We have a contractor who repairs small drainage and cable tunnels, and two more like him are asking. They need a tracked robot that strips bad concrete off the lining with high-pressure water, all the way round, so nobody has to hold a lance. The bores are round, 2.4 to 2.6 m. The jet should keep its distance from the wall by itself, ride over ledges of 15 mm, lean 40 degrees either way, and get once round in 25 seconds at its fastest. The pump unit is theirs and stays outside: 1000 bar, up to 150 l/min, on a hose with an M20 x 1.5 end. Reckon with 950 N of kick from the jet.

It goes down a shaft on a hoist, so keep it under 1200 kg, and then through a 950 mm wide opening. It should drive at 1 km/h. On site there's one 400 V, 16 A socket. Everything gets soaked and gritty, so the electrics must be IP54, and the crew has spanners and a grease gun, no more. When someone hits stop, the water has to dump and the arm must stay where it is.

We'd build 25 a year, and I want each one out of the door for about 70,000 euros in parts and labour, without the pump unit. We have the usual machine-builder's shop: machining, welding, sheet metal, painting and assembly. Outside we can get castings, forgings, mouldings, extrusions, gears, heat treatment, plating, rubber, circuit boards and hydraulics.

# The design

**What the tunnel asks for**

The jet's 950 N and the force that holds the arm on the wall both push the machine away from the wall. I allow 2 kN on the wall, so 2.95 kN in all. The hard cases are the arm level at full reach, the arm straight down, and a wheel climbing a ledge.

**Decisions**

1. **A turntable in the middle of the bore.** An excavator-type boom could reach the lining, but two or three joints would have to move together to trace a circle. One arm on a turntable, whose axis runs along the tunnel, traces it with one motion. The axis is 1100 mm above the floor. In a 2.5 m bore it is central when the tracks' outer edges stand √(1250² − 1100²) = 594 mm from the middle.

2. **Tracks that widen from 820 to 1220 mm.** A fixed 820 mm would pass the opening, but the level arm then pushes it over with 2.95 kN × 1.1 m = 3.2 kN m, against 10.4 kN × 0.32 m = 3.3 kN m about a track's middle, which leaves almost nothing in hand. Fully open, the tracks give 10.4 × 0.52 = 5.4 kN m. Each side has two 60 x 60 x 8 beams in acetal-lined sleeves. With the whole weight on one track, each beam takes 5.2 kN × 0.37 m = 1.9 kN m, or about 85 MPa. At full width 169 mm of beam is still in the sleeve.

3. **Oil for all motions.** Electric actuators would each need sealing against spray, and force control to follow the wall. A relief valve lets a cylinder give way. The socket sets the motor at 7.5 kW. Its 14 cm³ pump gives 14 × 1450 = 20 l/min at 180 bar, or 6 kW. Both travel drives at 1.2 km/h use 19 l/min.

4. **Two stages of reach.** A slide with 200 mm of stroke is set to the bore and stays there. A telescope with 300 mm follows the wall. One 500 mm stage in the same box would leave its guides 95 mm apart, middle to middle, at full stroke; now they keep 295 mm. The telescope pushes 804 mm² × 6 MPa = 4.8 kN. It needs 2 for the wheels, 0.95 for the jet, about 0.6 for weight and 0.5 for drag.

5. **Two wall wheels on a V.** They carry the arm round the lining, and the jet keeps its distance without a position loop; the controller only sets the push. In a 2.5 m bore the leading wheel's centre runs at 0.314 rad/s × 1.16 m = 0.365 m/s, and meets a 15 mm edge 35° off the radius, or 49° off the arm. The telescope must yield at 0.365 × sin 35° / cos 49° = 0.32 m/s, or 15 l/min. Its hose-burst valves shut at 25.

6. **Swing drive.** At full reach with the head tilted 45°, the jet asks for 950 N × 1.285 m × sin 45° = 860 N m, and the arm's weight for about 700 (estimate). A bought slew drive, geared 14 to 1, and its 20 teeth on the hub's 64 give 52 N m × 44.8 × 0.9 = 2.1 kN m, and 2.95 at its peak, at 3 rpm. The crossed roller bearing sees 0.95 × 0.66 + 2 × 0.26 = 1.15 kN m of tilt and about 0.35 from the arm's weight, or some 21 kN equivalent, against 135 kN static.

7. **Five posts under the turntable.** A welded tower would need machining after welding. Five 50 mm bars, tapped at both ends, cost little, leave room for hoses, and another length sets another axis height. With the arm level, wheels and jet push sideways with 2.95 kN and, as they stand in front of the posts, twist them with 2 × 0.35 + 0.95 × 0.75 = 1.4 kN m. A side post then takes 2.0 kN × 0.194 m, or about 395 N m, at each end, and on a ledge some 11 kN of pull slackens its bolt's 90. The ends of 30 mm posts would gape at about 385 N m; these stay shut to about 535.

8. **Rotor head.** Four 1.3 mm nozzles pass 135 l/min. The water pushes the spindle's 12 mm tail with 11.3 kN. Less the jet's kick, 10.4 kN reach a steep taper roller bearing: P = 0.72 × 10.4 = 7.5 kN, and (38/7.5)^3.33 million turns are 3700 hours at 1000 rpm. A 12.5 cm³ oil motor turns it through 1:1 gears, which keeps the motor beside the water path. The spindle, swivel block and nozzle bar are hardened 420 stainless.

9. **Tilt.** A 30/16 cylinder on 65 mm levers turns the head 45° each way. Its worst lever is 42 mm, which gives 295 N m at 140 bar and 380 at 180.

10. **Hoses.** The water hose hangs in front. Its clamp tilts with the head, so the hose stays straight at its ferrule. The arm's oil hoses run as one bundle through a spring coil on the left and arch behind the arm. The loop between carrier and arm is 1150 mm long, for the 1050 that both strokes need.

11. **Stopping.** The safety relay drops the motor and the valves and opens the water release. The swing has a spring brake, and two seat valves shut the telescope's lines without current.

**How it is made, at 25 a year**

- The price rules out tooling for most pieces. Frames, lugs, levers, hood, tank and cabinet are laser- or plasma-cut plate, folded or welded. They are flat outlines with simple bends.
- Beams, sleeves, arm tubes and struts are sawn from stock tube.
- Axles, rollers, posts and pins are turned from bar.
- Bearing seats and running edges are machined after welding, since welding moves them.
- The swing's gear cover is the one casting, sand-cast in A356 with 1.5° of draft. Its outline is about 401 x 318 x 98, so milling it would start from a 34 kg block; a die would not pay.
- Guide liners and shoes are milled acetal; the telescope's are greased through nipples.
- Bought: tracks, travel and slew drives, motors, pump, cylinders, valves, cooler, bearings, seals, wheels, nozzles, hoses and switchgear.

**Order of assembly**

1. Weld the centre frame. Fit the strips and their keepers, then the widening cylinders.
2. Build each side frame with drive, rollers, idler and track. Slide it home and pin it.
3. Bolt on posts and turntable housing. Fit encoder, slew drive and bearing, then hub, gear cover and carrier.
4. Build the telescope into its box and hang the box in the four guide blocks.
5. Add extension, V, tilt shaft and the finished head.
6. Mount the motor and pump, valves, cooler, tank and cabinet. Lay the hoses, then fit hood and belly guard.

For service, the hood has a hatch on the right, the tank has a hand hole, and the electrical panel is a door. Grease let out of the tensioner slackens a track.

**Check against the brief**

- Bores 2.4 to 2.6 m: met. At 2.6 m the axis is 48 mm low even with the tracks fully open, and the telescope makes that up. The wheels need about 150 mm of the two stages' 500 in the smallest bore, and at most about 300 in the largest.
- Ledges of 15 mm: missed in the worst pose. A climbing wheel asks the swing for 2 kN × 0.32 m/s / 0.314 rad/s = 2.0 kN m. In a 2.5 m bore the tilted jet adds 950 N × 0.99 m × sin 45° = 0.66 and the arm's weight about 0.5, so 3.2 in all, over the 2.95 kN m peak. There the controller lowers the wheels' load to 1 kN, which leaves about 2.2 before the telescope's drag. But the push allows 0.5 kN for drag on the way out, and the ledge must overcome as much again on the way in: 1 kN more on the wheels, and 3.2 kN m again. A lower push has to be worked out, or the slew drive must be stronger.
- Jet's distance: held by the wheels, to be tested on ledges. It changes with the lean, which misses the aim: in a 2.5 m bore it is about 17 mm upright and 75 at 40°. Can the contractor work with that, or must a new head have its tilt axis nearer the nozzles and stand further off when upright, so that the shroud clears the wall at 40°?
- Lean 40°: met, 45°. A small feeler wheel keeps the head off the wall. In a 2.5 m bore it touches at about 11° of lean one way, and lifts the arm by about 1 mm. If it takes 2 kN at full tilt, it asks for about 320 N m, over the rated 295 but under the peak.
- Once round in 25 s: met, 20 s. The arm turns 180° each way and then has to go back; whether the hoses follow freely all the way is to be tested.
- 150 l/min: met, 135 l/min used.
- 1000 bar: to be tested. Behind the spindle's thread the wall is thinnest, 15.7 mm outside and 12 inside, and the pressure alone stretches it with about 380 MPa. Its fatigue at that notch, under the pump's starts and stops, must be worked out first. The M20 x 1.5 hose end fits the swivel block's thread.
- Jet kick of 950 N: met for the swing on a smooth wall, 0.86 + 0.7 = 1.56 kN m against 2.1; to be proved on the wall. With the arm down it waits for the relief valve described below.
- Under 1200 kg: met, at a design mass of 1060 kg. For the hoist there are four rings of 1.12 t; if only two pull, at 45°, each takes 0.75 t.
- 950 mm opening: met, about 840 mm over closed tracks and hose arch.
- 1 km/h: met, 1.2.
- 400 V, 16 A: met when running, 14 A for the motor and 1 A for the control transformer. Started straight on the line, the motor draws about 7 × 14 = 98 A, too much for a 16 A fuse: missed. A star-delta starter must cut that to about 33 A and needs room in the cabinet: two more contactors and a timer take about 110 mm of rail, where 50 are free, and the motor needs three more cores. Whether the socket's fuse bears that surge is to be tested.
- IP54: to be tested on the cabinet; all bought electrics outside it or in its door, such as motor, cooler fan, mains inlet and remote box, must be ordered to it.
- Spanners and grease gun: missed at the swivel's seal and the water hose's restraint. They do for greasing and track tension. Socket screws and square latches would take keys that the crew doesn't have, so hatch, shroud and latches have hexagon heads, and so have the nozzle bar's lock screw and the lid plug behind which the spindle is locked, since the bar has to come off before the shroud. The bar's flats lie 8 mm under the shroud's rim, out of a spanner's reach, so it has a 13 mm hexagon in front. With the bar off, the shroud's screws stand 65.8 − 39 = 27 mm from its wall and 39 − 20 = 19 from the spindle's seal, and an 8 mm socket spanner needs about 7. The lock screw's 7 mm socket, about 11 across, goes in through a 14 mm hole at the shroud's rear, with some 85 mm free behind it. These sockets and the 10 mm pin that locks the spindle come with the machine. But the swivel block, which has to come off when its seal is worn, still hangs on four socket screws, and the hose's restraint on one. These five must get hexagon heads too.
- Stop: to be tested, together with the contractor's pump unit, which has to dump the water when the release opens.
- 70,000 euros: not costed. Plate, tube, bar and standard hydraulics serve it. Parts and hours must be priced before the first order.

One more weak spot: with the arm straight down, I estimate that the machine starts to lift at 2.4 kN on the wheels. In a 2.4 m bore the tracks stand closer and give only 10.4 × 0.39 = 4.1 kN m against the level arm's 3.2. With the arm level or lower, the controller therefore holds the wheels to 1 kN, and in case it fails, a relief valve that the arm's own position switches to a lower setting must cap the push. One setting won't do: 1 kN on the wheels overhead takes 1 + 0.95 + 0.6 + 0.5 = 3.05 kN of push, which with the arm down would leave 3.05 + 0.6 + 0.5 − 0.95 = 3.2 on them when a ledge pushes the telescope in against its drag; both settings have to be worked out.

**What must change before release**

The model that follows doesn't have the relief valve that the arm switches, the star-delta starter, the hexagon heads on swivel block and restraint, or a new head. Its release waits for the first three, for the sums on ledges and spindle, and for the contractor's answer on the jet's distance, which decides on the last.

design.py (build123d, millimetres) builds the pieces and their assembly, and ends with product, the parts list, where each made piece names the folder of its shop programs. Its other words: bodies: what moves as one, the first standing still; joins: how the copies of a body hold; joints: a tree, each at 0 in the pose drawn; after: joints that move first; holds_by: the pair that keeps a setting, or hand, or load; flexible: thin and springy; stops: copies that meet at the end of a range; loops: pins that close a linkage; couples: gears, screws, belts and cables; rolls: how it runs on the floor; cables: drawn only; order: each copy with the way it comes from, and how far; show: about six seconds of the product at work; along: threaded on before the wire is fixed; yearly: how many are made in a year; spec: the ratings, loads, sizes and flows of such a product; drives: what moves each axis; tools: tool points with their payload; tolerances: datums, sizes and fits that matter, by piece. Part 1 of 8:

FILE: design.py
"""X runs across the tunnel, y along it from the deck's front edge to the rear, z up.
On the arm, u runs across and v outward from the turntable's axis, and y starts at ARM_Y."""
import math
from functools import cache

from build123d import *


BOTH = (1, -1)


def bolt_circle(radius, count, start=0):
    angles = [math.radians(start + 360 * k / count) for k in range(count)]
    return [(radius * math.cos(a), radius * math.sin(a)) for a in angles]


def corners(x, y):
    return [(i * x, j * y) for i in BOTH for j in BOTH]


SWING = -6.2  # the arm's lean from upright
WIDENED = 30  # each track, out from closed
SLIDE_OUT = TELESCOPE_OUT = 10  # each stage, out from closed

# Screw threads and heads
PITCH = {3: 0.5, 4: 0.7, 5: 0.8, 6: 1, 8: 1.25, 10: 1.5, 12: 1.75, 16: 2, 20: 2.5}
CLEAR = {3: 3.4, 4: 4.5, 5: 5.5, 6: 6.6, 8: 9, 10: 11, 12: 13.5, 16: 17.5, 20: 22}
CAP_HEAD = {3: 5.5, 4: 7, 5: 8.5, 6: 10, 8: 13, 10: 16, 12: 18}
HEX_KEY = {3: 2.5, 4: 3, 5: 4, 6: 5, 8: 6, 10: 8, 12: 10}
BUTTON_HEAD = {4: (7.6, 2.2), 5: (9.5, 2.75), 6: (10.5, 3.3), 8: (14, 4.4), 10: (17.5, 5.5)}
FLATS = {4: 7, 5: 8, 6: 10, 8: 13, 10: 16, 12: 18, 16: 24, 20: 30}
BOLT_HEAD = {4: 2.8, 5: 3.5, 6: 4, 8: 5.3, 10: 6.4, 12: 7.5, 16: 10}
NUT_HEIGHT = {"ISO4032": {4: 3.2, 5: 4.7, 6: 5.2, 8: 6.8, 10: 8.4, 12: 10.8, 20: 18}, "ISO4035": {12: 6}, "ISO7040": {8: 9.2, 10: 11.4, 12: 14.4, 20: 24}}
CLINCH = {5: (6.4, 8.7, 2), 6: (8.7, 11, 4)}  # self-clinching nuts: shank, body, its height
PORT_D, PORT_PITCH, PORT_DEPTH = 13.2, 1.337, 12  # G1/4 oil ports

# Hydraulic cylinders: bore, rod, tube, base, piston, gland, pin to pin when closed, stroke
WIDE_CYLINDER = (40, 20, 50, 14, 26, 53, 345, 200)
SHORT_CYLINDER = (32, 20, 42, 14, 26, 53, 345, 200)
LONG_CYLINDER = (32, 20, 42, 14, 26, 53, 605, 300)
TILT_CYLINDER = (30, 16, 38, 11, 20, 47, 230, 100)
PIN_D, EYE_D, EYE_W, EYE_NECK = 16, 32, 20, 24
LUG_T, LUG_GAP, LUG_BASE, LUG_R = 10, 21, 50, 18
LUG_SPAN = LUG_GAP + 2 * LUG_T
PIN_HEAD_D, PIN_HEAD_T, PIN_TAIL, PIN_GROOVE_D, PIN_FLOAT = 22, 4, 4, 15.2, 0.8
CLIP_OUT = LUG_SPAN / 2 + PIN_FLOAT + 0.05  # from an eye's middle to its pin's circlip
ELBOW_RISE, ELBOW_REACH = 11, 34  # from the port's face to the hose, and along the hose
BANJO_D, BANJO_H, BANJO_HEAD_T, TEE_PITCH = 22, 18, 6, 34
TWIN_PORT_PITCH, TWIN_PORT_RISE = 26, 22  # the telescope's cylinder has both ports side by side at its base

# The rotor's mini orbital motor
MOTOR_D, MOTOR_L, MOTOR_PILOT, MOTOR_SHOULDER, MOTOR_SHAFT, MOTOR_SHAFT_L, MOTOR_KEY, MOTOR_PORT = 60, 108, 32, 20, 16, 28, 5, 54
MOTOR_HOLES = bolt_circle(23.5, 3, 90)

# Spur gears of the rotor drive
GEAR_MODULE, GEAR_TEETH, GEAR_FACE, GEAR_BACKLASH, GEAR_OUT = 2, 36, 18, 0.12, 11
GEAR_CENTRES = GEAR_MODULE * GEAR_TEETH
KEY_DEPTH, KEYWAY = {8: 4}, {5: 2.3, 8: 3.3}  # DIN 6885 by the key's width: in the shaft, in the hub
TIGHT, CONE_TIGHT = 0.012, 0.02  # the interference of a ball bearing's seat, m5 or N7, and of a ground seat for a taper roller cone, m6
GEAR_SLIP, GEAR_WASHER = 0.02, (6.6, 22, 2)  # both gears slide on over their keys; a screw and washer hold the motor's
KEYWAY_R, HUB_FILLET = 0.5, 1  # keep a gear from cracking in the quench
DOWEL_TIGHT, DOWEL_FREE = 0.03, 0.02  # reamed under and over a dowel
LIP_TIGHT, RUBBER_STRETCH = 0.6, 0.03  # rubber is drawn as sold: a lip stands that far into what it runs on, and a ring is that much under its shaft
LEAD_IN = 0.6  # at the mouth of a milled seat

# Foam gaskets: as sold, and squeezed by a third until the cover meets metal
FOAM_T, FOAM_GAP = 3, 2

# Taper roller bearings: bore, outside, width in all, of the inner and of the outer ring, roller, rollers, their lean
TAPER_30204 = (20, 47, 15.25, 14, 12, 6.3, 14, 11.07)
TAPER_31305 = (25, 62, 18.25, 17, 13, 8, 13, 24.5)

# Shaft circlip DIN 471, 16 x 1
CIRCLIP_T = 1  # ring thickness
CIRCLIP_LUG = 3.7  # height of the lugs, across the ring
CIRCLIP_B = 2.2  # ring's width opposite the gap
CIRCLIP_HOLE = 1.7  # plier holes
CIRCLIP_WIDE = 3.4  # width of a lug, along the ring
CIRCLIP_GROOVE = 15.2  # groove diameter
CIRCLIP_GAP = 3.3  # gap between the lugs, fitted

# Grease nipple DIN 71412 A, M8 x 1
GREASE_D = 8  # thread, major diameter
GREASE_DEEP = 5.5  # length of the thread
GREASE_AF = 9  # hexagon, across flats
GREASE_BODY = 3  # height of the hexagon
GREASE_ANGLE = 0  # the head's lean from the thread's axis
GREASE_Z = 3  # height at which the head's axis leaves the thread's
GREASE_OUT = 0  # along the head's axis to its foot
GREASE_HEAD = 6.5  # diameter of the head's bead, which the coupler grips

# Bolted crossed roller bearing 115 x 240 x 28
SLEW_D = 115  # bore
SLEW_OD = 240  # outer diameter
SLEW_B = 28  # width
SLEW_PITCH = 178  # rollers' circle
SLEW_ROLLER = 11.2  # roller diameter, about
SLEW_N = 12  # holes in each ring
SLEW_PCI = 139  # inner ring's holes' circle
SLEW_TH = 8  # inner ring's thread, right through
SLEW_PCO = 217  # outer ring's holes' circle
SLEW_HOLE = 9  # outer ring's screw hole
SLEW_HEAD = 14  # counterbore diameter
SLEW_SINK = 8.6  # counterbore depth

# Flanged composite bush 40 x 44 x 26
BUSH_BORE = 40  # shaft diameter
BUSH_OD = 44  # housing bore
BUSH_L = 26  # length in all, flange included
BUSH_FLANGE = 53  # flange diameter
BUSH_WALL = 2.0  # wall and flange thickness
BUSH_CH = 1  # length of the 20 degree lead-in outside

# Rotary shaft seal 25 x 35 x 7
SEAL_D = 25  # shaft diameter
SEAL_OD = 35  # outer diameter, of the housing's bore
SEAL_W = 7  # width
SEAL_DUST = 1  # dust lips: 0 for type A, 1 for type AS

# Rotary shaft seal 12 x 22 x 7
TAIL_SEAL_D = 12  # shaft diameter
TAIL_SEAL_OD = 22  # outer diameter, of the housing's bore
TAIL_SEAL_W = 7  # width
TAIL_SEAL_DUST = 1  # dust lips: 0 for type A, 1 for type AS

# Parallel key DIN 6885 A, 8 x 7 x 18
KEY_B = 8  # width
KEY_H = 7  # height
KEY_L = 18  # length over the round ends
KEY_CHAMFER = 0.3  # chamfer of the long edges

# Induction motor IEC 132M B5, 7.5 kW
IEC_P = 300  # flange diameter
IEC_LA = 14  # flange thickness
IEC_BOLTS = 265  # bolt circle M, four holes at 45 degrees
IEC_HOLE = 15  # thread of the holes in B14, clear hole in B5
IEC_N = 230  # spigot diameter j6
IEC_T = 4  # spigot height
IEC_NECK = 230  # diameter behind the flange
IEC_D = 38  # shaft diameter
IEC_E = 80  # shaft length from the flange's face
IEC_F = 10  # key width
IEC_GA = 41  # shaft's underside to the key's top
IEC_KEY = 70  # key length
IEC_TAP = 12  # centre thread in the shaft's end
IEC_AC = 258  # housing diameter over the fins
IEC_LB = 425  # length behind the flange's face
IEC_AD = 188  # axis to the top of the terminal box
IEC_BOX = 120  # terminal box width and length

# Rubber buffer 50 x 30, M10
BUFFER_D = 50  # diameter
BUFFER_H = 30  # height over the plates, without studs
BUFFER_THREAD = 10  # thread, major diameter
BUFFER_PLATE = 2.5  # thickness of the plates
BUFFER_LOW_STUD = [28]  # stud below the lower plate, none in kind C
BUFFER_LOW_NUT = []  # depth of the tapped hole in the lower plate, none in kinds A and B
BUFFER_TOP_STUD = []  # stud above the upper plate, none in kinds B and C
BUFFER_TOP_NUT = [9]  # depth of the tapped hole in the upper plate, none in kind A

# Tracks: 180 x 72 x 37. Sizes of the side frames run from the track's middle, x inboard
TRACK_W, TRACK_PITCH, TRACK_LINKS, SPROCKET_TEETH = 180, 72, 37, 9
TRACK_X = (820 - TRACK_W) / 2 + WIDENED
TRACK_R, CARCASS_R, TRACK_INNER_R = 135, 117, 95
CORD_R = SPROCKET_TEETH * TRACK_PITCH / 2 / math.pi
TREAD_GROOVE, TREAD_LUG, TREAD_SHOULDER = 18, 24, 9
HORN_GAP, HORN_W, HORN_H, HORN_L, TOOTH_HOLE = 26, 17, 18, 26, 40
SPROCKET_Y, WHEEL_Z = 75, TRACK_R
CENTRES = (TRACK_LINKS - SPROCKET_TEETH) * TRACK_PITCH / 2
IDLER_Y = SPROCKET_Y + CENTRES
SPROCKET_T, SPROCKET_TIP_R, SPROCKET_SEAT_R = 20, 112, 20
DRIVE_D, DRIVE_END, DRIVE_FLANGE_D, DRIVE_HUB_D, DRIVE_HUB_FLANGE_D = 116, 132, 160, 100, 142
DRIVE_HOLES, SPROCKET_HOLES = bolt_circle(70, 6), bolt_circle(61, 8)
DRIVE_PORTS = [(-22, 14), (22, -18)]
GUARD_D, GUARD_WALL, GUARD_L = 168, 4.5, 65
SIDE_T, SIDE_GAP, SIDE_LOW, SIDE_TOP, SIDE_NOSE_R, SIDE_END, OUTER_START = 12, 120, 60, 215, 90, 1130, 190
SIDE_FACE = SIDE_GAP / 2 + SIDE_T
TOP_T, TOP_Z, TOP_Y = 12, 193, (200, 930)
SKID_T, SKID_Y = 12, (400, 760)
BULKHEAD_Y, BULKHEAD_LOW = (205, 620), 105
ROLLER_D, ROLLER_W, ROLLER_WAIST_D, ROLLER_WAIST_W, ROLLER_BORE = 80, 118, 40, 64, 32
ROLLER_Y, ROLLER_Z = (270, 470, 670, 870), WHEEL_Z - TRACK_INNER_R + ROLLER_D / 2
# Ball bearings of rollers and idlers: bore, outside, width, inner ring's land, the spacer that the dirt seal runs on, the axle's shoulder
ROLLER_BEARING = (20, 47, 14, 28.6, 28, 25)  # 6204
IDLER_BEARING = (25, 62, 17, 36.6, 35, 32)  # 6305: 11.6 kN static, for 6.8 kN at the drive's peak
DIRT_SEAL_W, DIRT_SEAL_SUNK = 7, 0.5  # the room behind the seals is packed with waterproof grease
ROLLER_SEAT, IDLER_SEAT = 37, 22  # from the middle to a bearing
IDLER_RIM_W, IDLER_HUB_D, IDLER_HUB_W, IDLER_BORE, IDLER_BACK = 24, 80, 94, 45, 25  # it backs off for the track to go on
SLIPPER_L, SLIPPER_H, SLIPPER_R, SLIPPER_PLAY = 75, 34, 4, 0.8  # carry the idler in the side plates' slots
YOKE_W, YOKE_H, YOKE_WEB_T, YOKE_LEG_T, YOKE_Y = 119, 66, 12, 10, 930
YOKE_GAP = YOKE_W - 2 * YOKE_LEG_T
RECOIL_D, RECOIL_WIRE, RECOIL_COILS, RECOIL_L, RECOIL_FREE, RECOIL_TRAVEL = 66, 13, 5, 120, 134, 10  # 5.5 kN fitted, 9.4 kN at its stop
TENSION_Y = BULKHEAD_Y[1] + SIDE_T + IDLER_BACK
TENSION_D, TENSION_BORE, TENSION_DEPTH, TENSION_STEM_D, TENSION_L, NIPPLE_AT = 50, 25, 95, 39.4, 313, 89  # the stem ends 18 short of the idler
PISTON_L, PISTON_SPIGOT_D, PISTON_GROOVE = 83, 16, 74
FILL_D, FILL_L, FILL_BODY_H, FILL_H = 12, 9, 12, 20  # the valve that takes the grease in and lets it out

# Deck and centre frame
DECK_W, DECK_L, DECK_T, DECK_Z = 636, 1500, 15, 300
DECK_UNDER = DECK_Z - DECK_T
HOSE_HOLE = (0, 465, 110)  # x, y, diameter
WALL_X, WALL_T, WALL_LOW, FRAME_Y, WALL_L, WALL_BELLY, WALL_TIP = 140, 12, 125, 600, 1160, 700, 20
CROSS_Z, CROSS_Y = 175, ((405, 895), (305, 795))  # left and right
CROSS_W, CROSS_WALL, CROSS_R, CROSS_L, CROSS_LEAD = 60, 8, 12, 465, 4  # hollow, with a bevelled nose
SLEEVE_W, SLEEVE_WALL, SLEEVE_R, SLEEVE_L = 80, 4.5, 9, 2 * (WALL_X + WALL_T)  # seamless tube
STRIP_W, STRIP_PLAY, STRIP_L = 44, 0.3, SLEEVE_L - 0.4  # four wear strips line a sleeve, and are milled to suit it once it is welded
STRIP_T = (SLEEVE_W - CROSS_W) / 2 - SLEEVE_WALL - STRIP_PLAY
STRIP_EAR_W, STRIP_EAR_L, STRIP_EAR_PLAY, STRIP_BEVEL = 12, 7, 0.4, 3.5  # two ears at each end lie in a dovetail of the keeper, so a strip stays put with the beam out
KEEPER_Y, SLEEVE_PITCH = [sum(pair) / 2 for pair in zip(*CROSS_Y)], CROSS_Y[0][0] - CROSS_Y[1][0]
KEEPER_L, KEEPER_H, KEEPER_T, KEEPER_PLAY, KEEPER_SCREWS = 228, 90, 8, 2, (-102, 0, 102)  # holds the strips in, and scrapes the beams
WIDEN_Y, WIDEN_LUG, WIDEN_WINDOW = (545, 655), 21.5, (60, 148, 238)
CROSS_BAR_Y, CROSS_BAR_W, CROSS_BAR_T, BELLY_SCREW_X = (480, 720), 40, 10, 100
BELLY_T, BELLY_W, BELLY_L, BELLY_H = 5, 278, 720, 92
BRACE_X, BRACE_Y, BRACE_H = 205, (980, 1480), 120
POST_D, POST_L, POSTS = 50, 388, [(-68, 55), (68, 55), (-172, 170), (172, 170), (0, 335)]
POST_BOLT = 16  # class 10.9, drawn to 90 kN: a post's end stays shut to 610 N m
RING_AT, RING_D, RING_BAR = [(s * 275, y) for s in BOTH for y in (230, 800)], 52, 13  # lifting rings round the centre of mass

# Turntable housing
AXIS_Z, BASE_T = 1100, 12
ARM_Y = -60  # the whole arm turns in front of the tracks' noses
BASE_Z = DECK_Z + POST_L + BASE_T
BASE_Y, BASE_WING_Y, BASE_WING_X = (28, 392), (125, 215), (-225, 200)
HOUSING_W, HOUSING_T, FRONT_Y, FRONT_T, HOUSING_DEPTH = 280, 6, 80, 20, 280
HOUSING_Y, HOUSING_IN, HOUSING_H = FRONT_Y + FRONT_T, HOUSING_W / 2 - HOUSING_T, AXIS_Z - BASE_Z
SLEW_RECESS, SLEW_RECESS_D, SLEW_RELIEF, SLEW_RELIEF_D = 3, SLEW_OD + 0.1, 4.5, 184  # in the front plate's outer face
SLEW_Y = FRONT_Y + SLEW_RECESS - SLEW_B
SLEW_OUTER_HOLES, SLEW_INNER_HOLES = bolt_circle(SLEW_PCO / 2, SLEW_N), bolt_circle(SLEW_PCI / 2, SLEW_N)
TAB_L, TAB_W, TAB_T = 28, 24, 6
COVER_T, COVER_SCREWS = 5, [(s * (HOUSING_IN - TAB_L / 2), z) for s in BOTH for z in (-370, -78)]
BASE_HOSE_HOLE = (80, 322, 40)  # x, y, diameter
SOCKET_Y, SOCKET_Z, SOCKET_D, SOCKET_L = 151, 955, 28, 52  # the encoder's lead plugs in on the housing's left
LEAD_D, CLIP_Y, CLIP_Z, CLIP_OFFSET, CLIP_RISE, CLIP_W, CLIP_T = 7, 355, 905, 14, 6, 12, 2  # a clip holds it behind the socket
HUB_D, HUB_Y, HUB_PILOT_D, SPIGOT_L, RING_SPIGOT_L = 160, 32, 64, 6, 26
HUB_L = SLEW_Y - ARM_Y - HUB_Y
DOWEL_D, DOWEL_L, HUB_DOWELS = 10, 30, bolt_circle(45, 4, 45)  # dowels carry the torque from hub to carrier

# Swing drive: a braked planetary gearbox turns the teeth on the hub, 64 to 20
# At 2100 N m the teeth bear 16.4 kN: 970 MPa on the hardened flanks and 195 MPa at the root
SWING_MODULE, WHEEL_TEETH, PINION_TEETH, SWING_FACE, SWING_BACKLASH, WHEEL_CLEAR = 4, 64, 20, 50, 0.12, 3
SWING_CENTRES, SWING_RATIO = SWING_MODULE * (WHEEL_TEETH + PINION_TEETH) / 2, WHEEL_TEETH / PINION_TEETH
WHEEL_TIP_D, WHEEL_Z_SPAN = SWING_MODULE * (WHEEL_TEETH + 2), (HUB_L - WHEEL_CLEAR - SWING_FACE, HUB_L - WHEEL_CLEAR)
GEARBOX_PILOT, GEARBOX_NECK_L, GEARBOX_SHAFT, GEARBOX_FLANGE_D, GEARBOX_FLANGE_T, GEARBOX_HOLES = 90, 42, 55, 190, 14, bolt_circle(80, 8, 22.5)
GEARBOX_STAGES, GEARBOX_VALVE_X, GEARBOX_PORTS = ((80, -268, -175), (110, -175, -130), (140, -130, -GEARBOX_FLANGE_T)), 72, (-197, -247)  # motor, brake and gears
ENCODER_D, ENCODER_L, ENCODER_FLANGE_D, ENCODER_FLANGE_T, ENCODER_NOSE_D, ENCODER_HOLES = 28, 40, 58, 8, 24, bolt_circle(22, 3, 90)
MAGNET_D, MAGNET_L, HOLDER_D, HOLDER_L, GLUE_PLAY = 6, 3, 24, 12, 0.1  # an aluminium holder keeps the magnet 9 from the steel hub

# The sand-cast gear cover is filled to the axis with 1 l of fluid grease for the teeth and the slewing bearing
GASKET_T, HUB_SEAL_D, HUB_SEAL_W, HUB_SEAL_LIP_D = 0.5, 190, 13, 178
GEAR_COVER_H, GEAR_ROOM_H, GEAR_COVER_LID, GEAR_COVER_WALL, GEAR_COVER_FLANGE, GEAR_COVER_FLANGE_T, PINION_ROOM_R = 98, 82, 9, 6, 16, 10, 52
DRAFT, CAST_R, SEAL_BOSS_D = 1.5, 3, 206
WHEEL_ROOM_R, GEAR_COVER_RIM = WHEEL_TIP_D / 2 + 5, GEAR_COVER_WALL + GEAR_COVER_FLANGE / 2 + 1
GEAR_COVER_SCREWS = [*bolt_circle(WHEEL_ROOM_R + GEAR_COVER_RIM, 9, -30)[:7], *[(x, y - SWING_CENTRES) for x, y in bolt_circle(PINION_ROOM_R + GEAR_COVER_RIM, 6, 210)[:3]]]
COVER_DOWEL_D, COVER_DOWEL_L, COVER_DOWELS, OIL_PLUG_D, OIL_PLUG_L, OIL_PLUG_Z = 6, 16, bolt_circle(WHEEL_ROOM_R + GEAR_COVER_RIM, 3, 30)[:2], 10, 6, 50
RELIEF_VENT_AF, RELIEF_VENT_HEX_H, RELIEF_VENT_CAP_D, RELIEF_VENT_H, RELIEF_VENT_BORE = 11, 4, 8, 7, 3  # the vent on top lets air and spare grease out, and no water in

# Hose support
SUPPORT_T, SUPPORT_X, SUPPORT_H, SUPPORT_W = 5, (-190, -233, -330), 100, 100
COIL_X, COIL_Y, COIL_R, COIL_WIRE, COIL_PITCH, COIL_TURNS, COIL_LEAN = -278, 170, 41, 7, 21, 14, 3.5
SUPPORT_SCREWS = [(-207, COIL_Y + s * 28) for s in BOTH]
BUNDLE_D, BUNDLE_CLAMP_Z, GROMMET_D = 42, 28, 50

# Carrier and guide blocks
CARRIER_W, CARRIER_L, CARRIER_T, TONGUE_W, TONGUE_V = 280, 426, 12, 80, -268
CARRIER_Y = HUB_Y - CARRIER_T
BAR_W, BAR_H = 35, 60
GUIDE_U, GUIDE_V, GUIDE_W, GUIDE_L, GUIDE_H = 95, 142, 48, 142, 50
GUIDE_Y = CARRIER_Y - BAR_H
GUIDE_SCREW_X, GUIDE_SCREWS, GUIDE_PEG_X, GUIDE_PEGS, GUIDE_SUNK = 37, (-45, 0, 45), 21, (-24, 24), 9
LINER_W, LINER_H, LINER_Z, PLAY = 26, 20, 10, 0.4  # the blocks are set to the rail with a feeler gauge
CARRIER_CLAMP_Y, CARRIER_CLAMP_V, CARRIER_CLAMP_RISE = 0, 200, 36  # the bundle is clamped to the right side bar
BRANCH_Y, BRANCH_V, BRANCH_HOLE_D = -10, -55, 36  # the hoses of slide and telescope go in through that bar
TWIN_CLAMP_AT, TWIN_CLAMP_W, TWIN_CLAMP_L, TWIN_CLAMP_H, TWIN_CLAMP_PITCH, HOSE_D = (68, -185), 36, 30, 27, 20, 10  # from it the telescope's hoses hang in a rolling loop

# Slide: a box welded to a rail plate
RAIL_W, RAIL_T, BOX_V = 220, 10, (-455, 225)
EDGE_T, EDGE_W, EDGE_LEAD, EDGE_TIP = 8, 17, 10, 4  # the running edges are milled after welding, and taper at their ends
RAIL_Y = GUIDE_Y - LINER_Z - (LINER_H - RAIL_T) / 2
BOX_W, BOX_H, BOX_T, BOX_R, BOX_L = 156, 90, 4, 5, BOX_V[1] - BOX_V[0]
BOX_Y = RAIL_Y - RAIL_T
BOX_FRONT = BOX_Y - BOX_H
SLIDE_Y, SLIDE_PIN_V = (CARRIER_Y + RAIL_Y) / 2, -240
SLIDE_LUG = CARRIER_Y - SLIDE_Y
SENSOR_AT, SENSOR_SCREWS, BOX_NIPPLE = (17.5, -186), corners(23.5, 42), (18, 195)
SENSOR_W, SENSOR_L, SENSOR_T, SENSOR_DROP = 62, 340, 6, 80  # its middle lies under its screws, and it reads the tube's tail over the whole stroke
FLOOR_T, CLEVIS_T, CLEVIS_LUG, CLEVIS_W, CLEVIS_BOLT_U = 10, 10, 20, 70, 22
WIPER_T, WIPER_W, SHOE_SCREW_U = 8, 140, 60
WIPER_GAP, LIP_W, LIP_T, LIP_SQUEEZE = 3, 152, 3, 0.5  # the wiper plate clamps a rubber lip, which scrapes the tube and covers the shoe
SHOE_L, SHOE_START, SHOE_SCREWS, SHOE_STEP = 60, 25, (-15, 15), 57
SHOE_SLEEVE_D, SHOE_SLEEVE_L, NUT_BAR_L, NUT_BAR_W, NUT_BAR_T = 12, 12, 56, 24, 8
SHOE_FLOAT = 0.2  # the screws bear on the sleeves, and not on the plastic
GREASE_WAY_D, GROOVE_W, GROOVE_DEPTH, FEED_RING, FEED_SEAT = 4, 6, 2, (9, 2), 1.2  # the box's nipple feeds a groove round the tube, in the mouth shoe
TAIL_WAY_D, TAIL_WAY_U = 6, 63  # with the telescope closed, two nipples in the rail feed the three faces of each tail shoe
PORT_WINDOW_W, PORT_WINDOW_V = 52, (BOX_V[0] + FLOOR_T, -358)  # the telescope's banjos go in through the rail

# Telescope
TUBE_W, TUBE_H, TUBE_WALL, TUBE_R, TUBE_Y = 90, 60, 5, 10, -110
TUBE_FRONT, TUBE_BACK = TUBE_Y - TUBE_H / 2, TUBE_Y + TUBE_H / 2
# At full stroke the shoes are 295 apart, and weight and jet press them with 6.1 kN in all: greased on hard chrome they drag with 0.3 to 0.5 kN
TUBE_V, EXTENSION_END, CAP_T = (-420, 240), 850, 5
PORT_SLOT_W, PIN_SLOT_W = 50, 28  # the tail is slotted to pass the cylinder's ports and pin
TELESCOPE_PIN_V = BOX_V[0] + FLOOR_T + CLEVIS_T + CLEVIS_LUG
ROD_PIN_V = TELESCOPE_PIN_V + LONG_CYLINDER[6] + TELESCOPE_OUT
PLUG_V, PLUG_PLAY, PLUG_BEVEL, PLUG_SLOT_END = (175, 330), 0.3, 4.5, 220  # the plug is milled to suit each batch of tube
PLUG_WELD_D, PLUG_WELD_AT = 16, (27, 205)  # four plug welds, ground flush, leave the tube's end bare for the extension
TUBE_BOLT_U, EXTENSION_BOLT_V, GUSSET_BOLT_V = 31, 273, (563, 660)
ARM_BUNDLE_D, ARM_BUNDLE_U, ARM_BUNDLE_Y, ARM_BUNDLE_V = 32, 66, -190, 461
ARM_LUG_U, ARM_LUG_T, ARM_LUG_W = 18, 6, 30  # the bundle's clamp is bolted to a lug on the extension

# The V and its wheels; s runs along a strut from its foot
GUSSET_T, GUSSET_V = 8, (553, 670)
STRUT_W, STRUT_WALL, STRUT_R, STRUT_L, STRUT_FOOT, STRUT_Y, STRUT_LEAN = 45, 3, 5, 366, (67, 505), -128, 26
INSERT_W, INSERT_R, INSERT_GAP, INSERT_NUT_T, INSERT_IN = 38, 5, 15, 12, 4  # it is welded from above, in the disc's hole, so the strut meets a bare face
DISC_D, DISC_T, WHEEL_S = 125, 8, 490
CHEEK_T, CHEEK_R, CHEEK_W, CHEEK_FOOT_W, CHEEK_FOOT_L, FORK_GAP, FORK_HOLES = 6, 10, 40, 104, 17.5, 57, corners(42, 9.5)
TYRE_D, TYRE_W, RIM_D, RIM_W, RIM_HOLE_D, RIM_HOLES = 175, 45, 96, 40, 7, bolt_circle(25, 3)

# Head tilt
TILT_V, TILT_RANGE, BOOM_D, BOOM_BORE, BOOM_Y, WELD_PLAY = 805, 45, 65, 41, (-375, -68), 0.3
TILT_FLANGE_D, TILT_PILOT_D, TILT_HOLES, TILT_SQUARE = 80, 30, bolt_circle(29, 6), 26
LEVER_Y, LEVER_L, LEVER_R, LEVER_SPACER_D, LEVER_SPACER_WALL = BOOM_Y[1] + BUSH_WALL + 0.4, 65, 29, 45, 4
TILT_Y = LEVER_Y + LUG_SPAN / 2
ANCHOR, ANCHOR_D, END_WASHER_D, END_WASHER_T = (-18, 528), 30, 40, 5
HEAD_Y, HEAD_T, HEAD_W, HEAD_V = -390, 10, 96, (757, 958)
TILT_FLANGE_T, TILT_SHAFT_L = BOOM_Y[0] - BUSH_WALL - 0.1 - HEAD_Y, LEVER_Y + LUG_SPAN - 1 - HEAD_Y
HEAD_SCREWS = [(s * 34, v) for s in BOTH for v in (905, 930)]
BRACKET_T, FEELER_PIVOT, FEELER_CLAMP_R, FEELER_SLOTS = 8, (-103, 885), 30, ((155, 185), (235, 270))
STOP_U, STOP_V, STOP_BLOCK_W, STOP_BLOCK_D, STOP_BLOCK_T, STOP_BLOCK_OUT, STOP_SCREW_L = -70, 828, 32, 28, 12, 2, 55  # the stop screw carries the wall's push on the feeler
BRACKET_WEB = 46  # a web fills the corner between the bracket's leg and its seat, behind the head plate
BRACKET_OUTLINE = [(-151, 867), (-114, STOP_V), (-46, STOP_V), (-46, 892 - BRACKET_WEB), (-46 + BRACKET_WEB, 892), (48, 892), (48, 958), (-48, 958), (-48, 940), (-106, 896), (-112, 911), (-150, 911)]
FEELER_CLAMPS = [(FEELER_PIVOT[0] + x, FEELER_PIVOT[1] + y) for slot in FEELER_SLOTS for x, y in bolt_circle(FEELER_CLAMP_R, 1, sum(slot) / 2)]
FEELER_AT, FEELER_D, FEELER_RIM_D, FEELER_W, FEELER_ARM_W, FEELER_ARM_T = (38, 995), 140, 108, 28, 34, 10
HEEL_V, HEEL_END, HEEL_R, STOP_Y = 848, -56, 60, HEAD_Y + BRACKET_T + 5.5
FEELER_AXLE_D, FEELER_AXLE_BORE, FEELER_COLLAR_D, FEELER_COLLAR_T = 20, 12.2, 30, 4  # its M12 bolt, drawn to 30 kN, keeps the seat shut to 100 N m; 2 kN on the wheel give 30

# Rotor head; z of its pieces is v, and y runs from the spindle to the motor
SPINDLE_Y = -530
CASE_V, CASE_R, CASE_BACK = (893, 962), 20, HEAD_Y - HEAD_T - SPINDLE_Y
POCKET_D, POCKET_V, ROTOR_MOTOR_V, LOWER_CUP_V, CUP_RELIEF_D, CUP_RELIEF_V, TAIL_HOLE_D = 80, 935, 926, 917, 40, 912, 14
SPINDLE_SHIM = (37, 47, 0.5)  # picked for 0.02 to 0.05 of end float
GEAR_V, SPINDLE_KEY_V, GEAR_HUB_WALL = ROTOR_MOTOR_V + GEAR_OUT, 947.5, 7
LID_V, LID_T, LID_DOWEL_D, LID_SCREWS, LID_DOWELS = CASE_V[1] + GASKET_T, 8, 5, [(s * x, y) for s in BOTH for x, y in ((35, -35), (38, 36), (38, 118))], [(-27, 36), (27, 122)]
# A pin through the lid's plug hole and the motor's gear locks the spindle while the nozzle bar is drawn to 90 N m
LOCK_PIN_D, LID_PLUG_D, LID_PLUG_HEAD, LID_PLUG_AT = 10, 12, 6, (0, GEAR_CENTRES + MOTOR_HOLES[0][1])
NECK_D, NECK_PILOT_D, NECK_FLANGE_D, NECK_FLANGE_V, NECK_TOP, NECK_HOLES = 72, 68, 88, (987, 993), 997, bolt_circle(39, 4, 45)
NECK_NOSE_D, NECK_ROOM_D, NECK_ROOM_V, NECK_NIPPLE_V, FLINGER_D, FLINGER_W = 44, 52, 986, 981, 40, 4
NECK_FLAT = 36.5  # a flat on the flange lets the grease gun onto the nipple
SPINDLE_V, SPINDLE_BORE, TAIL_BORE, TAIL_BORE_END = (875, 1025), 12, 8, 936
# 1000 bar on the tail leave 10.4 kN for the upper bearing, a steep 31305: P = 7.5 kN, or 3700 hours at 1000 rpm
TAIL_D, TAIL_END, COLLAR_D, GEAR_SEAT_D, GEAR_SEAT_END = 12, 914, 34, 28, 958
UPPER_CUP_V = GEAR_SEAT_END + TAPER_31305[2]
NOSE_D, FINE, NOSE_RELIEF, NOSE_TIP_D, NOSE_TIP_L, NOSE_RING_T = 18, 1.5, 3, 16, 4, 1.5
SWIVEL_W, SWIVEL_V, SWIVEL_HOLES, INLET_D, INLET_DEPTH, INLET_BORE, CARTRIDGE_D, CARTRIDGE_L = 60, 838, corners(22, 22), 20, 21, 10, 20, 16
SWIVEL_SPIGOT_D, SWIVEL_SPIGOT_L, SWIVEL_RECESS, SPIGOT_PLAY = 34, 2.8, 3, 0.02  # centres the seal on the spindle
CARTRIDGE_V, WEEP_V = CASE_V[0] + SWIVEL_RECESS - CARTRIDGE_L, 900.5
# The hose's restraint hangs on a straight link, on a class 12.9 screw of its own: the link yields at 29 kN and the screw shears at 42, for 13.3 kN of thrust
LINK_T, LINK_W, LINK_EYE_D, LINK_HOLE_D, LINK_L, LINK_LEAN = 10, 14, 28, 14, 90, 7
EAR_U, EAR_W, EAR_H, EAR_T = -45, 30, 28, 14  # the swivel block's ear for that screw
SHROUD_D, SHROUD_T, SHROUD_L, SKIRT_T, SKIRT_V = 139.7, 4, 57, 3, (1000, 1056)  # the steel stands 3 beyond the nozzles
SPOKE_W, KEY_HOLE_D = 16, 14  # water and rubble fall out between four spokes
NOZZLE_BAR_V, NOZZLE_BAR_L, NOZZLE_BAR_W, NOZZLE_BAR_H, GALLERY_D, GALLERY_Z = 1004, 104, 30, 42, 8, 29
NOZZLE_HUB_L, NOZZLE_ARM_Z = 34, 19  # its arms run 11 from the wall and 26 over the spokes
NOSE_FLOOR = SPINDLE_V[1] + NOSE_RING_T - NOZZLE_BAR_V
NOSE_THREAD_L, NOSE_LOCK_Z = SPINDLE_V[1] - NOSE_TIP_L - NOZZLE_BAR_V, SPINDLE_V[1] - NOSE_TIP_L / 2 - NOZZLE_BAR_V
NOZZLE_X, NOZZLE_D, NOZZLE_H, JET_D, GALLERY_PLUG_D = (-35, -17, 17, 35), 8, 5, 1.3, 10  # 135 l/min and about 950 N at 1000 bar
NIPPLE_L, HOSE_END_L = 22, 118

# The water hose's clamp hangs on a stay behind the hose and tilts with the head, so the hose stays straight at its ferrule and bends only where it hangs free
STAND_V, STAND_T, STAND_W, STAND_NECK, WATER_SCREW, SADDLE_H, WATER_D, CLAMP_D = 446, 12, 66, 28, 24, 26, 26.5, 35
STAY_W, STAY_DEPTH, STAY_WALL, STAY_R, STAY_TOP, STAY_LAP, STAY_DRAIN_D = 20, 40, 2.5, 4, 765, 48, 12
STAY_Y = HEAD_Y - HEAD_T - STAY_DEPTH / 2

# Power pack
PACK_Y, PACK_Z, STAND_PLATE_T, STAND_FOOT_T, STAND_FOOT_W, STAND_FOOT_Y = 850, 495, 12, 12, 304, (770, 1120)
STAND_Z = DECK_Z + BUFFER_H + STAND_FOOT_T
RIB_X, RIB_T, RIB_L, RIB_H = 136, 8, 230, 70
MOUNTS = [(s * 110, y) for s in BOTH for y in (795, 1095)]
MOTOR_BOLTS = bolt_circle(IEC_BOLTS / 2, 4, 45)
BELL_L, BELL_FLANGE_T, BELL_END_D, BELL_END_T = 120, 14, 140, 14
PUMP_PILOT, PUMP_FLANGE_T, PUMP_L, PUMP_W, PUMP_HOLES, PUMP_SHAFT, PUMP_SHAFT_L = 36.5, 16, 80, 84, corners(35.7, 48), 18, 44
MAIN_PORT, MAIN_SIZE, MAIN_BORE, SUCTION_SIZE, SUCTION_BORE = 22, 1.5, 10, 2, 16  # M22 x 1.5, on elbows that much larger than G1/4
TANK_W, TANK_Y, TANK_Z, TANK_H, TANK_T = 390, (690, 1290), 652, 183, 5
RUNNER_X, RUNNER_W, RUNNER_T, RUNNER_Y, TANK_LEG_D = 170, 50, 8, (665, 1312), 30
TANK_LEGS = [(s * RUNNER_X, y) for s in BOTH for y in RUNNER_Y]
BOSS_D, BOSS_H, BOSS_HOLE, DRAIN_AT, FILLER_AT = 36, 16, 30, (30, 740), (40, 1200)
SUCTION_AT, LEVEL_AT, RETURN_AT = (-128, 42), (-80, 120), (80, 138)  # in the front wall; the suction hose comes down to the pump in one bend of 120 radius
HAND_HOLE_Y, HAND_HOLE_Z, HAND_HOLE_D, HAND_RING_D, HAND_RING_T = 960, 95, 120, 160, 12  # the tank is cleaned through it
HAND_HOLE_SCREWS = bolt_circle((HAND_HOLE_D + HAND_RING_D) / 4, 6)
# The cooler stands along the hood's right wall, and blows out through a foam duct: 7 kW at 50 K, for 6.1 kW at the relief
COOLER_Y, COOLER_W, COOLER_L, COOLER_H, COOLER_RIM, DUCT_T, DUCT_GAP = 1100, 54, 280, 310, 10, 12, 8

# Valve bank
VALVE_Y, VALVE_Z, VALVE_W, VALVE_H, VALVE_DEPTH, SECTION_W, SECTIONS = 620, 445, 300, 90, 72, 28, 9
SECTION_X = [(k - (SECTIONS - 1) / 2) * SECTION_W for k in range(SECTIONS)]
COIL_L, VALVE_SCREWS = 50, corners(110, 30)
LOCK_STEM_L, LOCK_COIL_D, LOCK_COIL_L = 16, 32, 38  # the seat valves in the telescope's two lines
VALVE_BRACKET_W, VALVE_BRACKET_T, VALVE_BRACKET_FOOT, VALVE_FEET = 260, 5, 70, [(s * 100, 665) for s in BOTH]

# Hood and cabinet
SHEET_T, SHEET_R, HOOD_H, HOOD_Y, HOOD_FRONT_W, CABINET_W, CABINET_Y = 3, 3, 550, 520, 370, 626, 1336
HOOD_L = CABINET_Y - HOOD_Y - 1
HOOD_TAPER = math.atan2((CABINET_W - HOOD_FRONT_W) / 2, HOOD_L)
COOLER_IN = SHEET_T + DUCT_GAP + COOLER_W / 2
COOLER_AT = (HOOD_FRONT_W / 2 + (COOLER_Y - HOOD_Y) * math.tan(HOOD_TAPER) - COOLER_IN * math.cos(HOOD_TAPER), COOLER_Y + COOLER_IN * math.sin(HOOD_TAPER))
COOLER_FOOT_Y = [s * (COOLER_L / 2 + 14) for s in BOTH]
COOLER_FEET = [(COOLER_AT[0] + y * math.sin(HOOD_TAPER), COOLER_AT[1] + y * math.cos(HOOD_TAPER)) for y in COOLER_FOOT_Y]
OPENING_W, OPENING_H = 240, 300
VENTS, VENT_PITCH, VENT_W, VENT_L, VENT_WEB = 14, 20, 11, 120, 14
HATCH_Y, HATCH_Z, HATCH_W, HATCH_H, HATCH_LAP = 770, 300, 340, 420, 22  # in the right wall, for filter, valves, cocks and coupling
HATCH_SCREWS = [(s * (HATCH_W - HATCH_LAP) / 2, k * (HATCH_H - HATCH_LAP) / 2) for s in BOTH for k in (-1, 0, 1)]
HANDLE_Y, HANDLE_L, HANDLE_H, HANDLE_D = (720, 1100), 120, 45, 12
CLEAT_L, CLEAT_W, CLEAT_T = 40, 26, 8
CLEATS = [(s * (HOOD_FRONT_W / 2 + (y - HOOD_Y) * math.tan(HOOD_TAPER) - (SHEET_T + CLEAT_W / 2) / math.cos(HOOD_TAPER)), y) for s in BOTH for y in (845, 1295)]
CABINET_DEPTH = DECK_L - CABINET_Y - SHEET_T
CABINET_FEET = [(s * 240, y) for s in BOTH for y in (1375, 1465)]
EYE_BOLT_AT, DECK_EARTH_AT = (300, 1100), (205, 1322)

# In the cabinet and on its panel, seen from the rear and measured from its middle
SURROUND_W, SURROUND_T = 20, 6
SURROUND_X, SURROUND_Z = (CABINET_W - SURROUND_W) / 2 - SHEET_T, (HOOD_H - SURROUND_W) / 2 - SHEET_T
DOOR_SWING, HINGE_D, HINGE_PIN_D, HINGE_L, HINGE_T, HINGE_HEEL, HINGE_Z = 120, 14, 8, 40, 4, 18, (200, -200)  # the panel is a door; each half of a hinge is HINGE_L long
HINGE_X, HINGE_ON_DOOR, HINGE_ON_WALL, HINGE_SCREWS = -(CABINET_W + HINGE_D) / 2, 46, 27, (10, 30)
LATCHES, LATCH_TURN, LATCH_SQUARE, LATCH_TOP, CAM_L, CAM_W, CAM_T = [(262, s * 140) for s in BOTH], 90, 8, 12, 36, 20, 4
LATCH_GRIP, CAM_LAP = SHEET_T + FOAM_GAP + SURROUND_T, LATCHES[0][0] + CAM_L - SURROUND_X + SURROUND_W / 2
# All leads of the door cross the hinge in one loom, which hangs in a loop between two clips
LOOM_D, LOOM_RISE, LOOM_OFFSET, LOOM_X, LOOM_CLIP_Z, LOOM_LOOP_Z, LOOM_TOP_Z, LOOM_RUN_Z, LOOM_RISER_X, STUD_L = 21, 15, 24, -263, 186, 135, 228, 66, -125, 15
DOOR_CLIPS = [(LOOM_X + LOOM_OFFSET, LOOM_CLIP_Z, 180), (LOOM_RISER_X + LOOM_OFFSET, 170, 180), (120, LOOM_RUN_Z + LOOM_OFFSET, 270)]  # each stud, and the way from it to the loom
WALL_CLIPS = [DOOR_CLIPS[0], (-110, LOOM_TOP_Z - LOOM_OFFSET, 90)]
DIN_Z, DIN_L, DIN_SCREWS = 110, 430, (-200, 0, 200)  # EN 60715 rail, 35 x 7.5
SWITCHGEAR = {"Contactor": (-180, 45, 130, 95), "Power supply": (-100, 63, 125, 113), "Safety relay": (-30, 45, 99, 114), "Controller": (90, 150, 100, 75)}  # place, width, height, depth
BREAKER, BREAKER_NOSE, BREAKER_RAIL_L, SPACER_L, SPACER_X = (0, 72, 81, 70), 45, 108, 55, (-45, 45)  # on a rail of its own behind the door, with its DIN 43880 nose in the window
BOARD_AT, BOARD_W, BOARD_H, BOARD_T, BOARD_HOLES, STANDOFF_L = (90, -80), 180, 110, 1.6, [(x, s * 50) for x in (-85, 0, 85) for s in BOTH], 10
BOARD_SUPPLY, BOARD_PLUG_X, BOARD_INPUT_Y, BOARD_OUTPUT_Y = (-70, 44), (-55, 0, 55), 8, -39
GLAND_D, GLANDS = 20, [(x, -235) for x in (-110, 30, 70, 110, -10)]
EARTH_AT, TAG_T, TAG_L, TOOTHED_T = (-262, -105), 1, 24, 0.7  # one earth screw in the back wall, and one opposite it in the door
TRANSFORMER_AT, TRANSFORMER_SCREWS = (-100, -90), corners(63, 35)
OPERATOR_D, OPERATOR_BUSH = 22, 16  # the 22 mm panel hole of IEC 60947-5-1
STOP_AT, RESET_AT, START_AT, KNOBS = (200, 190), (170, 110), (230, 110), [(x, 20) for x in (-90, -30, 30, 90)]
MAINS_X = -200  # inlet, isolator and breaker stand one above the other
ISOLATOR_AT = (MAINS_X, -40)
TERMINAL_AT, TERMINAL_W, TERMINAL_H, TERMINAL_SCREWS = (0, 190), 140, 80, corners(79, 49)
INLET_AT, INLET_HOLE, INLET_SCREWS = (MAINS_X, -160), 56, corners(30, 30)  # IEC 60309, 16 A
WINDOW_AT, WINDOW_W, WINDOW_H, WINDOW_SCREWS = (MAINS_X, 100), 116, 70, corners(67, 42)
REMOTE_AT, REMOTE_GLAND, PUMP_SOCKET_AT = (130, -120), (260, -200), (200, -10)

# Standard fasteners, by the job they do; those without a lock nut are fitted with medium thread locker
FASTENERS = {
    "Keeper screw": "ISO4017 M8x20",
    "Belly screw": "ISO7380 M8x16",
    "Drive screw": "ISO4762 M10x25",
    "Sprocket screw": "ISO4762 M10x30",
    "Roller bolt": "ISO4017 M12x30",
    "Idler screw": "ISO4762 M12x40",
    "Recoil nut": "ISO7040 M20",
    "Post foot bolt": f"ISO4017 M{POST_BOLT}x45",
    "Post head bolt": f"ISO4017 M{POST_BOLT}x40",
    "Housing cover screw": "ISO7380 M6x12",
    "Slewing bearing screw": "ISO4762 M8x35",
    "Gearbox screw": "ISO4762 M10x30",
    "Gear cover screw": "ISO4762 M6x25",
    "Encoder screw": "ISO4762 M5x16",
    "Lead clip screw": "ISO4017 M6x10",
    "Hose support screw": "ISO4017 M8x16",
    "Bundle clamp screw": "ISO4017 M8x16",
    "Carrier screw": "ISO4762 M8x110",
    "Guide screw": "ISO4762 M8x55",
    "Carrier clamp screw": "ISO4017 M8x45",
    "Twin clamp screw": "ISO4017 M6x35",
    "Liner peg": "ISO4026 M5x30",
    "Sensor screw": "ISO7380 M6x10",
    "Clevis bolt": "ISO4017 M10x20",
    "Mouth shoe screw": "ISO4762 M8x30",
    "Wiper screw": "ISO4762 M6x25",
    "Tail shoe screw": "ISO4762 M8x25",
    "Extension bolt": "ISO4017 M10x25",
    "Saddle screw": "ISO4017 M6x40",
    "Arm clamp screw": "ISO4017 M8x16",
    "Gusset bolt": "ISO4017 M8x80",
    "Gusset nut": "ISO7040 M8",
    "Draw bolt": "ISO4017 M12x40",
    "Fork bolt": "ISO4017 M8x25",
    "Fork nut": "ISO7040 M8",
    "Wheel bolt": "ISO4017 M12x90",
    "Wheel nut": "ISO7040 M12",
    "End bolt": "ISO4017 M12x25",
    "Head plate bolt": "ISO4017 M8x20",
    "Case screw": "ISO10642 M8x35",
    "Feeler bolt": "ISO4017 M8x16",
    "Stop nut": "ISO4032 M10",
    "Stop screw": f"ISO4017 M10x{STOP_SCREW_L}",
    "Feeler axle bolt": "ISO4017 M12x55",
    "Feeler nut": "ISO4035 M12",
    "Rotor motor screw": "ISO10642 M6x20",
    "Gear screw": "ISO7380 M6x16",
    "Lid screw": "ISO4762 M6x20",
    "Swivel screw": "ISO4762 M8x70",
    "Restraint screw": "ISO4762 M10x25",
    "Shroud screw": "ISO4017 M5x10",
    "Nose lock screw": "ISO4017 M4x8",
    "Buffer nut": "ISO7040 M10",
    "Stand bolt": "ISO4017 M10x20",
    "Motor bolt": "ISO4017 M12x55",
    "Motor nut": "ISO4032 M12",
    "Pump screw": "ISO4762 M8x35",
    "Valve bracket bolt": "ISO4017 M10x20",
    "Valve screw": "ISO4017 M8x16",
    "Cooler bolt": "ISO4017 M8x16",
    "Tank leg bolt": "ISO4017 M12x35",
    "Tank bolt": "ISO4017 M12x30",
    "Tank cover screw": "ISO4017 M6x16",
    "Hatch screw": "ISO4017 M6x12",
    "Handle screw": "ISO7380 M6x12",
    "Hood screw": "ISO4017 M8x25",
    "Cabinet bolt": "ISO4017 M8x16",
    "Mounting rail screw": "ISO7380 M5x8",
    "Board screw": "ISO4762 M3x6",
    "Earth screw": "ISO4017 M6x20",
    "Earth nut": "ISO4032 M6",
    "Deck earth screw": "ISO7380 M8x12",
    "Transformer screw": "ISO4762 M6x12",
    "Hinge screw": "ISO7380 M5x10",
    "Latch screw": "ISO7380 M6x10",
    "Spacer screw": "ISO7380 M5x10",
    "Loom clip nut": "ISO4032 M6",
    "Flange screw": "ISO7380 M5x12",
}


X, Y, Z = Vector(1, 0, 0), Vector(0, 1, 0), Vector(0, 0, 1)
UP = (Align.CENTER, Align.CENTER, Align.MIN)
DOWN = (Align.CENTER, Align.CENTER, Align.MAX)
WORLD = Location()


def at(x, y, z, up=Z, along=None):
    """A place whose own z points along up, and its own x along along."""
    return Location(Plane((x, y, z), x_dir=along or (Y if abs(up.X) > 0.99 else X), z_dir=up))


def half_section(*points):
    """The outline (radius, z) of a turned piece, ready to revolve about z."""
    with BuildSketch(Plane.XZ) as section:
        Polygon(*points, align=None)
    return section.sketch


def stepped(steps, bore=(), edge=0.5):
    """The half section of a turned piece from its (diameter, from z, to z) outside and inside, with its edges broken."""
    outside = [(d / 2, z) for d, *ends in steps for z in ends]
    inside = [(d / 2, z) for d, *ends in bore for z in ends] or [(0, outside[0][1]), (0, outside[-1][1])]
    ring = [Vector(p) for p in outside + inside[::-1]]
    points = []
    for a, b, c in zip(ring[-1:] + ring, ring, ring[1:] + ring):
        back, on = a - b, c - b
        if b.X > 0 and on.cross(back).Z > 0 and min(back.length, on.length) > 2.5 * edge:
            points += [b + back.normalized() * edge, b + on.normalized() * edge]
        else:
            points.append(b)
    return half_section(*[(p.X, p.Y) for p in points])


def folded(plane, t, radius, *middle):
    """The section of sheet t thick, folded to this inside radius at the corners of its middle line."""
    with BuildSketch(plane) as section:
        with BuildLine():
            FilletPolyline(*middle, radius=radius + t / 2)
        trace(line_width=t)
    return section.sketch


def round_holes(d, *centres):
    """Cuts round holes in the sketch in hand."""
    with Locations(*centres):
        Circle(d / 2, mode=Mode.SUBTRACT)


def window(x0, x1, y0, y1, radius):
    """Cuts a rounded window in the sketch in hand."""
    with Locations(((x0 + x1) / 2, (y0 + y1) / 2)):
        RectangleRounded(x1 - x0, y1 - y0, radius, mode=Mode.SUBTRACT)


def block(x0, x1, y0, y1, z0, z1, mode=Mode.ADD):
    with Locations(((x0 + x1) / 2, (y0 + y1) / 2, (z0 + z1) / 2)):
        Box(abs(x1 - x0), abs(y1 - y0), abs(z1 - z0), mode=mode)


def boss(d, z0, z1, mode=Mode.ADD):
    with Locations((0, 0, (z0 + z1) / 2)):
        Cylinder(d / 2, abs(z1 - z0), mode=mode)


def drill(d, depth, *places, point=False):
    """Sinks a hole down the z of each place; point: it ends in the drill's cone."""
    with BuildPart(mode=Mode.PRIVATE) as hole:
        revolve(half_section((0, 0), (0, -depth - 0.3 * d * point), (d / 2, -depth), (d / 2, 0)), Axis.Z)
    with Locations(*places):
        add(hole.part, mode=Mode.SUBTRACT)


def tap(d, depth, *places, pitch=None):
    """Sinks a blind tapped hole, with its tap drill three pitches deeper."""
    pitch = pitch or PITCH[d]
    drill(round(d - pitch + 0.01, 1), depth + 3 * pitch, *places, point=True)
    drill(d, depth, *places)


def countersink(d, depth, *places):
    """Sinks the clear hole and the seat for an ISO 10642 screw."""
    r, top = CLEAR[d] / 2, 1.12 * d
    with BuildPart(mode=Mode.PRIVATE) as hole:
        revolve(half_section((0, 0), (0, -depth), (r, -depth), (r, r - top), (top, 0)), Axis.Z)
    with Locations(*places):
        add(hole.part, mode=Mode.SUBTRACT)


def counterbore(d, depth, sunk, *places):
    """Sinks the clear hole and the seat for an ISO 4762 screw."""
    drill(CLEAR[d], depth, *places)
    drill(CAP_HEAD[d] + 1, sunk, *places)


def lead_in(d, *places):
    """Chamfers the mouth of a bore."""
    with BuildPart(mode=Mode.PRIVATE) as cone:
        revolve(half_section((0, 0), (0, -LEAD_IN), (d / 2, -LEAD_IN), (d / 2 + LEAD_IN, 0)), Axis.Z)
    with Locations(*places):
        add(cone.part, mode=Mode.SUBTRACT)


def hexagon(flats, z0, z1, mode=Mode.ADD):
    with BuildSketch(Plane.XY.offset(z0)) as section:
        RegularPolygon(flats / 2, 6, major_radius=False)
    extrude(section.sketch, z1 - z0, mode=mode)


def sector(inner, outer, start, end, z0, z1, mode=Mode.ADD):
    """Part of a ring about z, between two angles: a stop's lug, or the recess that it turns in."""
    revolve(Rot(0, 0, start) * half_section((inner, z0), (outer, z0), (outer, z1), (inner, z1)), Axis.Z, end - start, mode=mode)


def box_section(w, h, wall, radius):
    with BuildSketch() as section:
        RectangleRounded(w, h, radius)
        RectangleRounded(w - 2 * wall, h - 2 * wall, radius - wall, mode=Mode.SUBTRACT)
    return section.sketch


def key_place(d, z, width):
    """The floor of a key's seat on the +x side of a shaft."""
    return at(d / 2 - KEY_DEPTH[width], 0, z, X, Z)


def key_seat(d, z, width, length):
    with BuildSketch(key_place(d, z, width)) as seat:
        SlotOverall(length, width)
    extrude(seat.sketch, width, mode=Mode.SUBTRACT)


def gear_section(module, teeth, backlash):
    """Involute teeth of 20 degrees, one of them on +x."""
    pitch, pressure = module * teeth / 2, math.radians(20)
    base, root, tip = pitch * math.cos(pressure), pitch - 1.25 * module, pitch + module
    involute = lambda a: math.tan(a) - a
    half = lambda r: math.pi / teeth / 2 - backlash / pitch / 2 + involute(pressure) - involute(math.acos(min(base / r, 1)))
    on = lambda r, a: (r * math.cos(a), r * math.sin(a), 0)
    radii = [root + (tip - root) * k / 4 for k in range(5)]
    edges = []
    for k in range(teeth):
        a, step = 2 * math.pi * k / teeth, 2 * math.pi / teeth
        edges += [Edge.make_spline([on(r, a - half(r)) for r in radii]), Edge.make_three_point_arc(on(tip, a - half(tip)), on(tip, a), on(tip, a + half(tip))),
                  Edge.make_spline([on(r, a + half(r)) for r in radii[::-1]]), Edge.make_three_point_arc(on(root, a + half(root)), on(root, a + step / 2), on(root, a + step - half(root)))]
    return Face(Wire(edges))
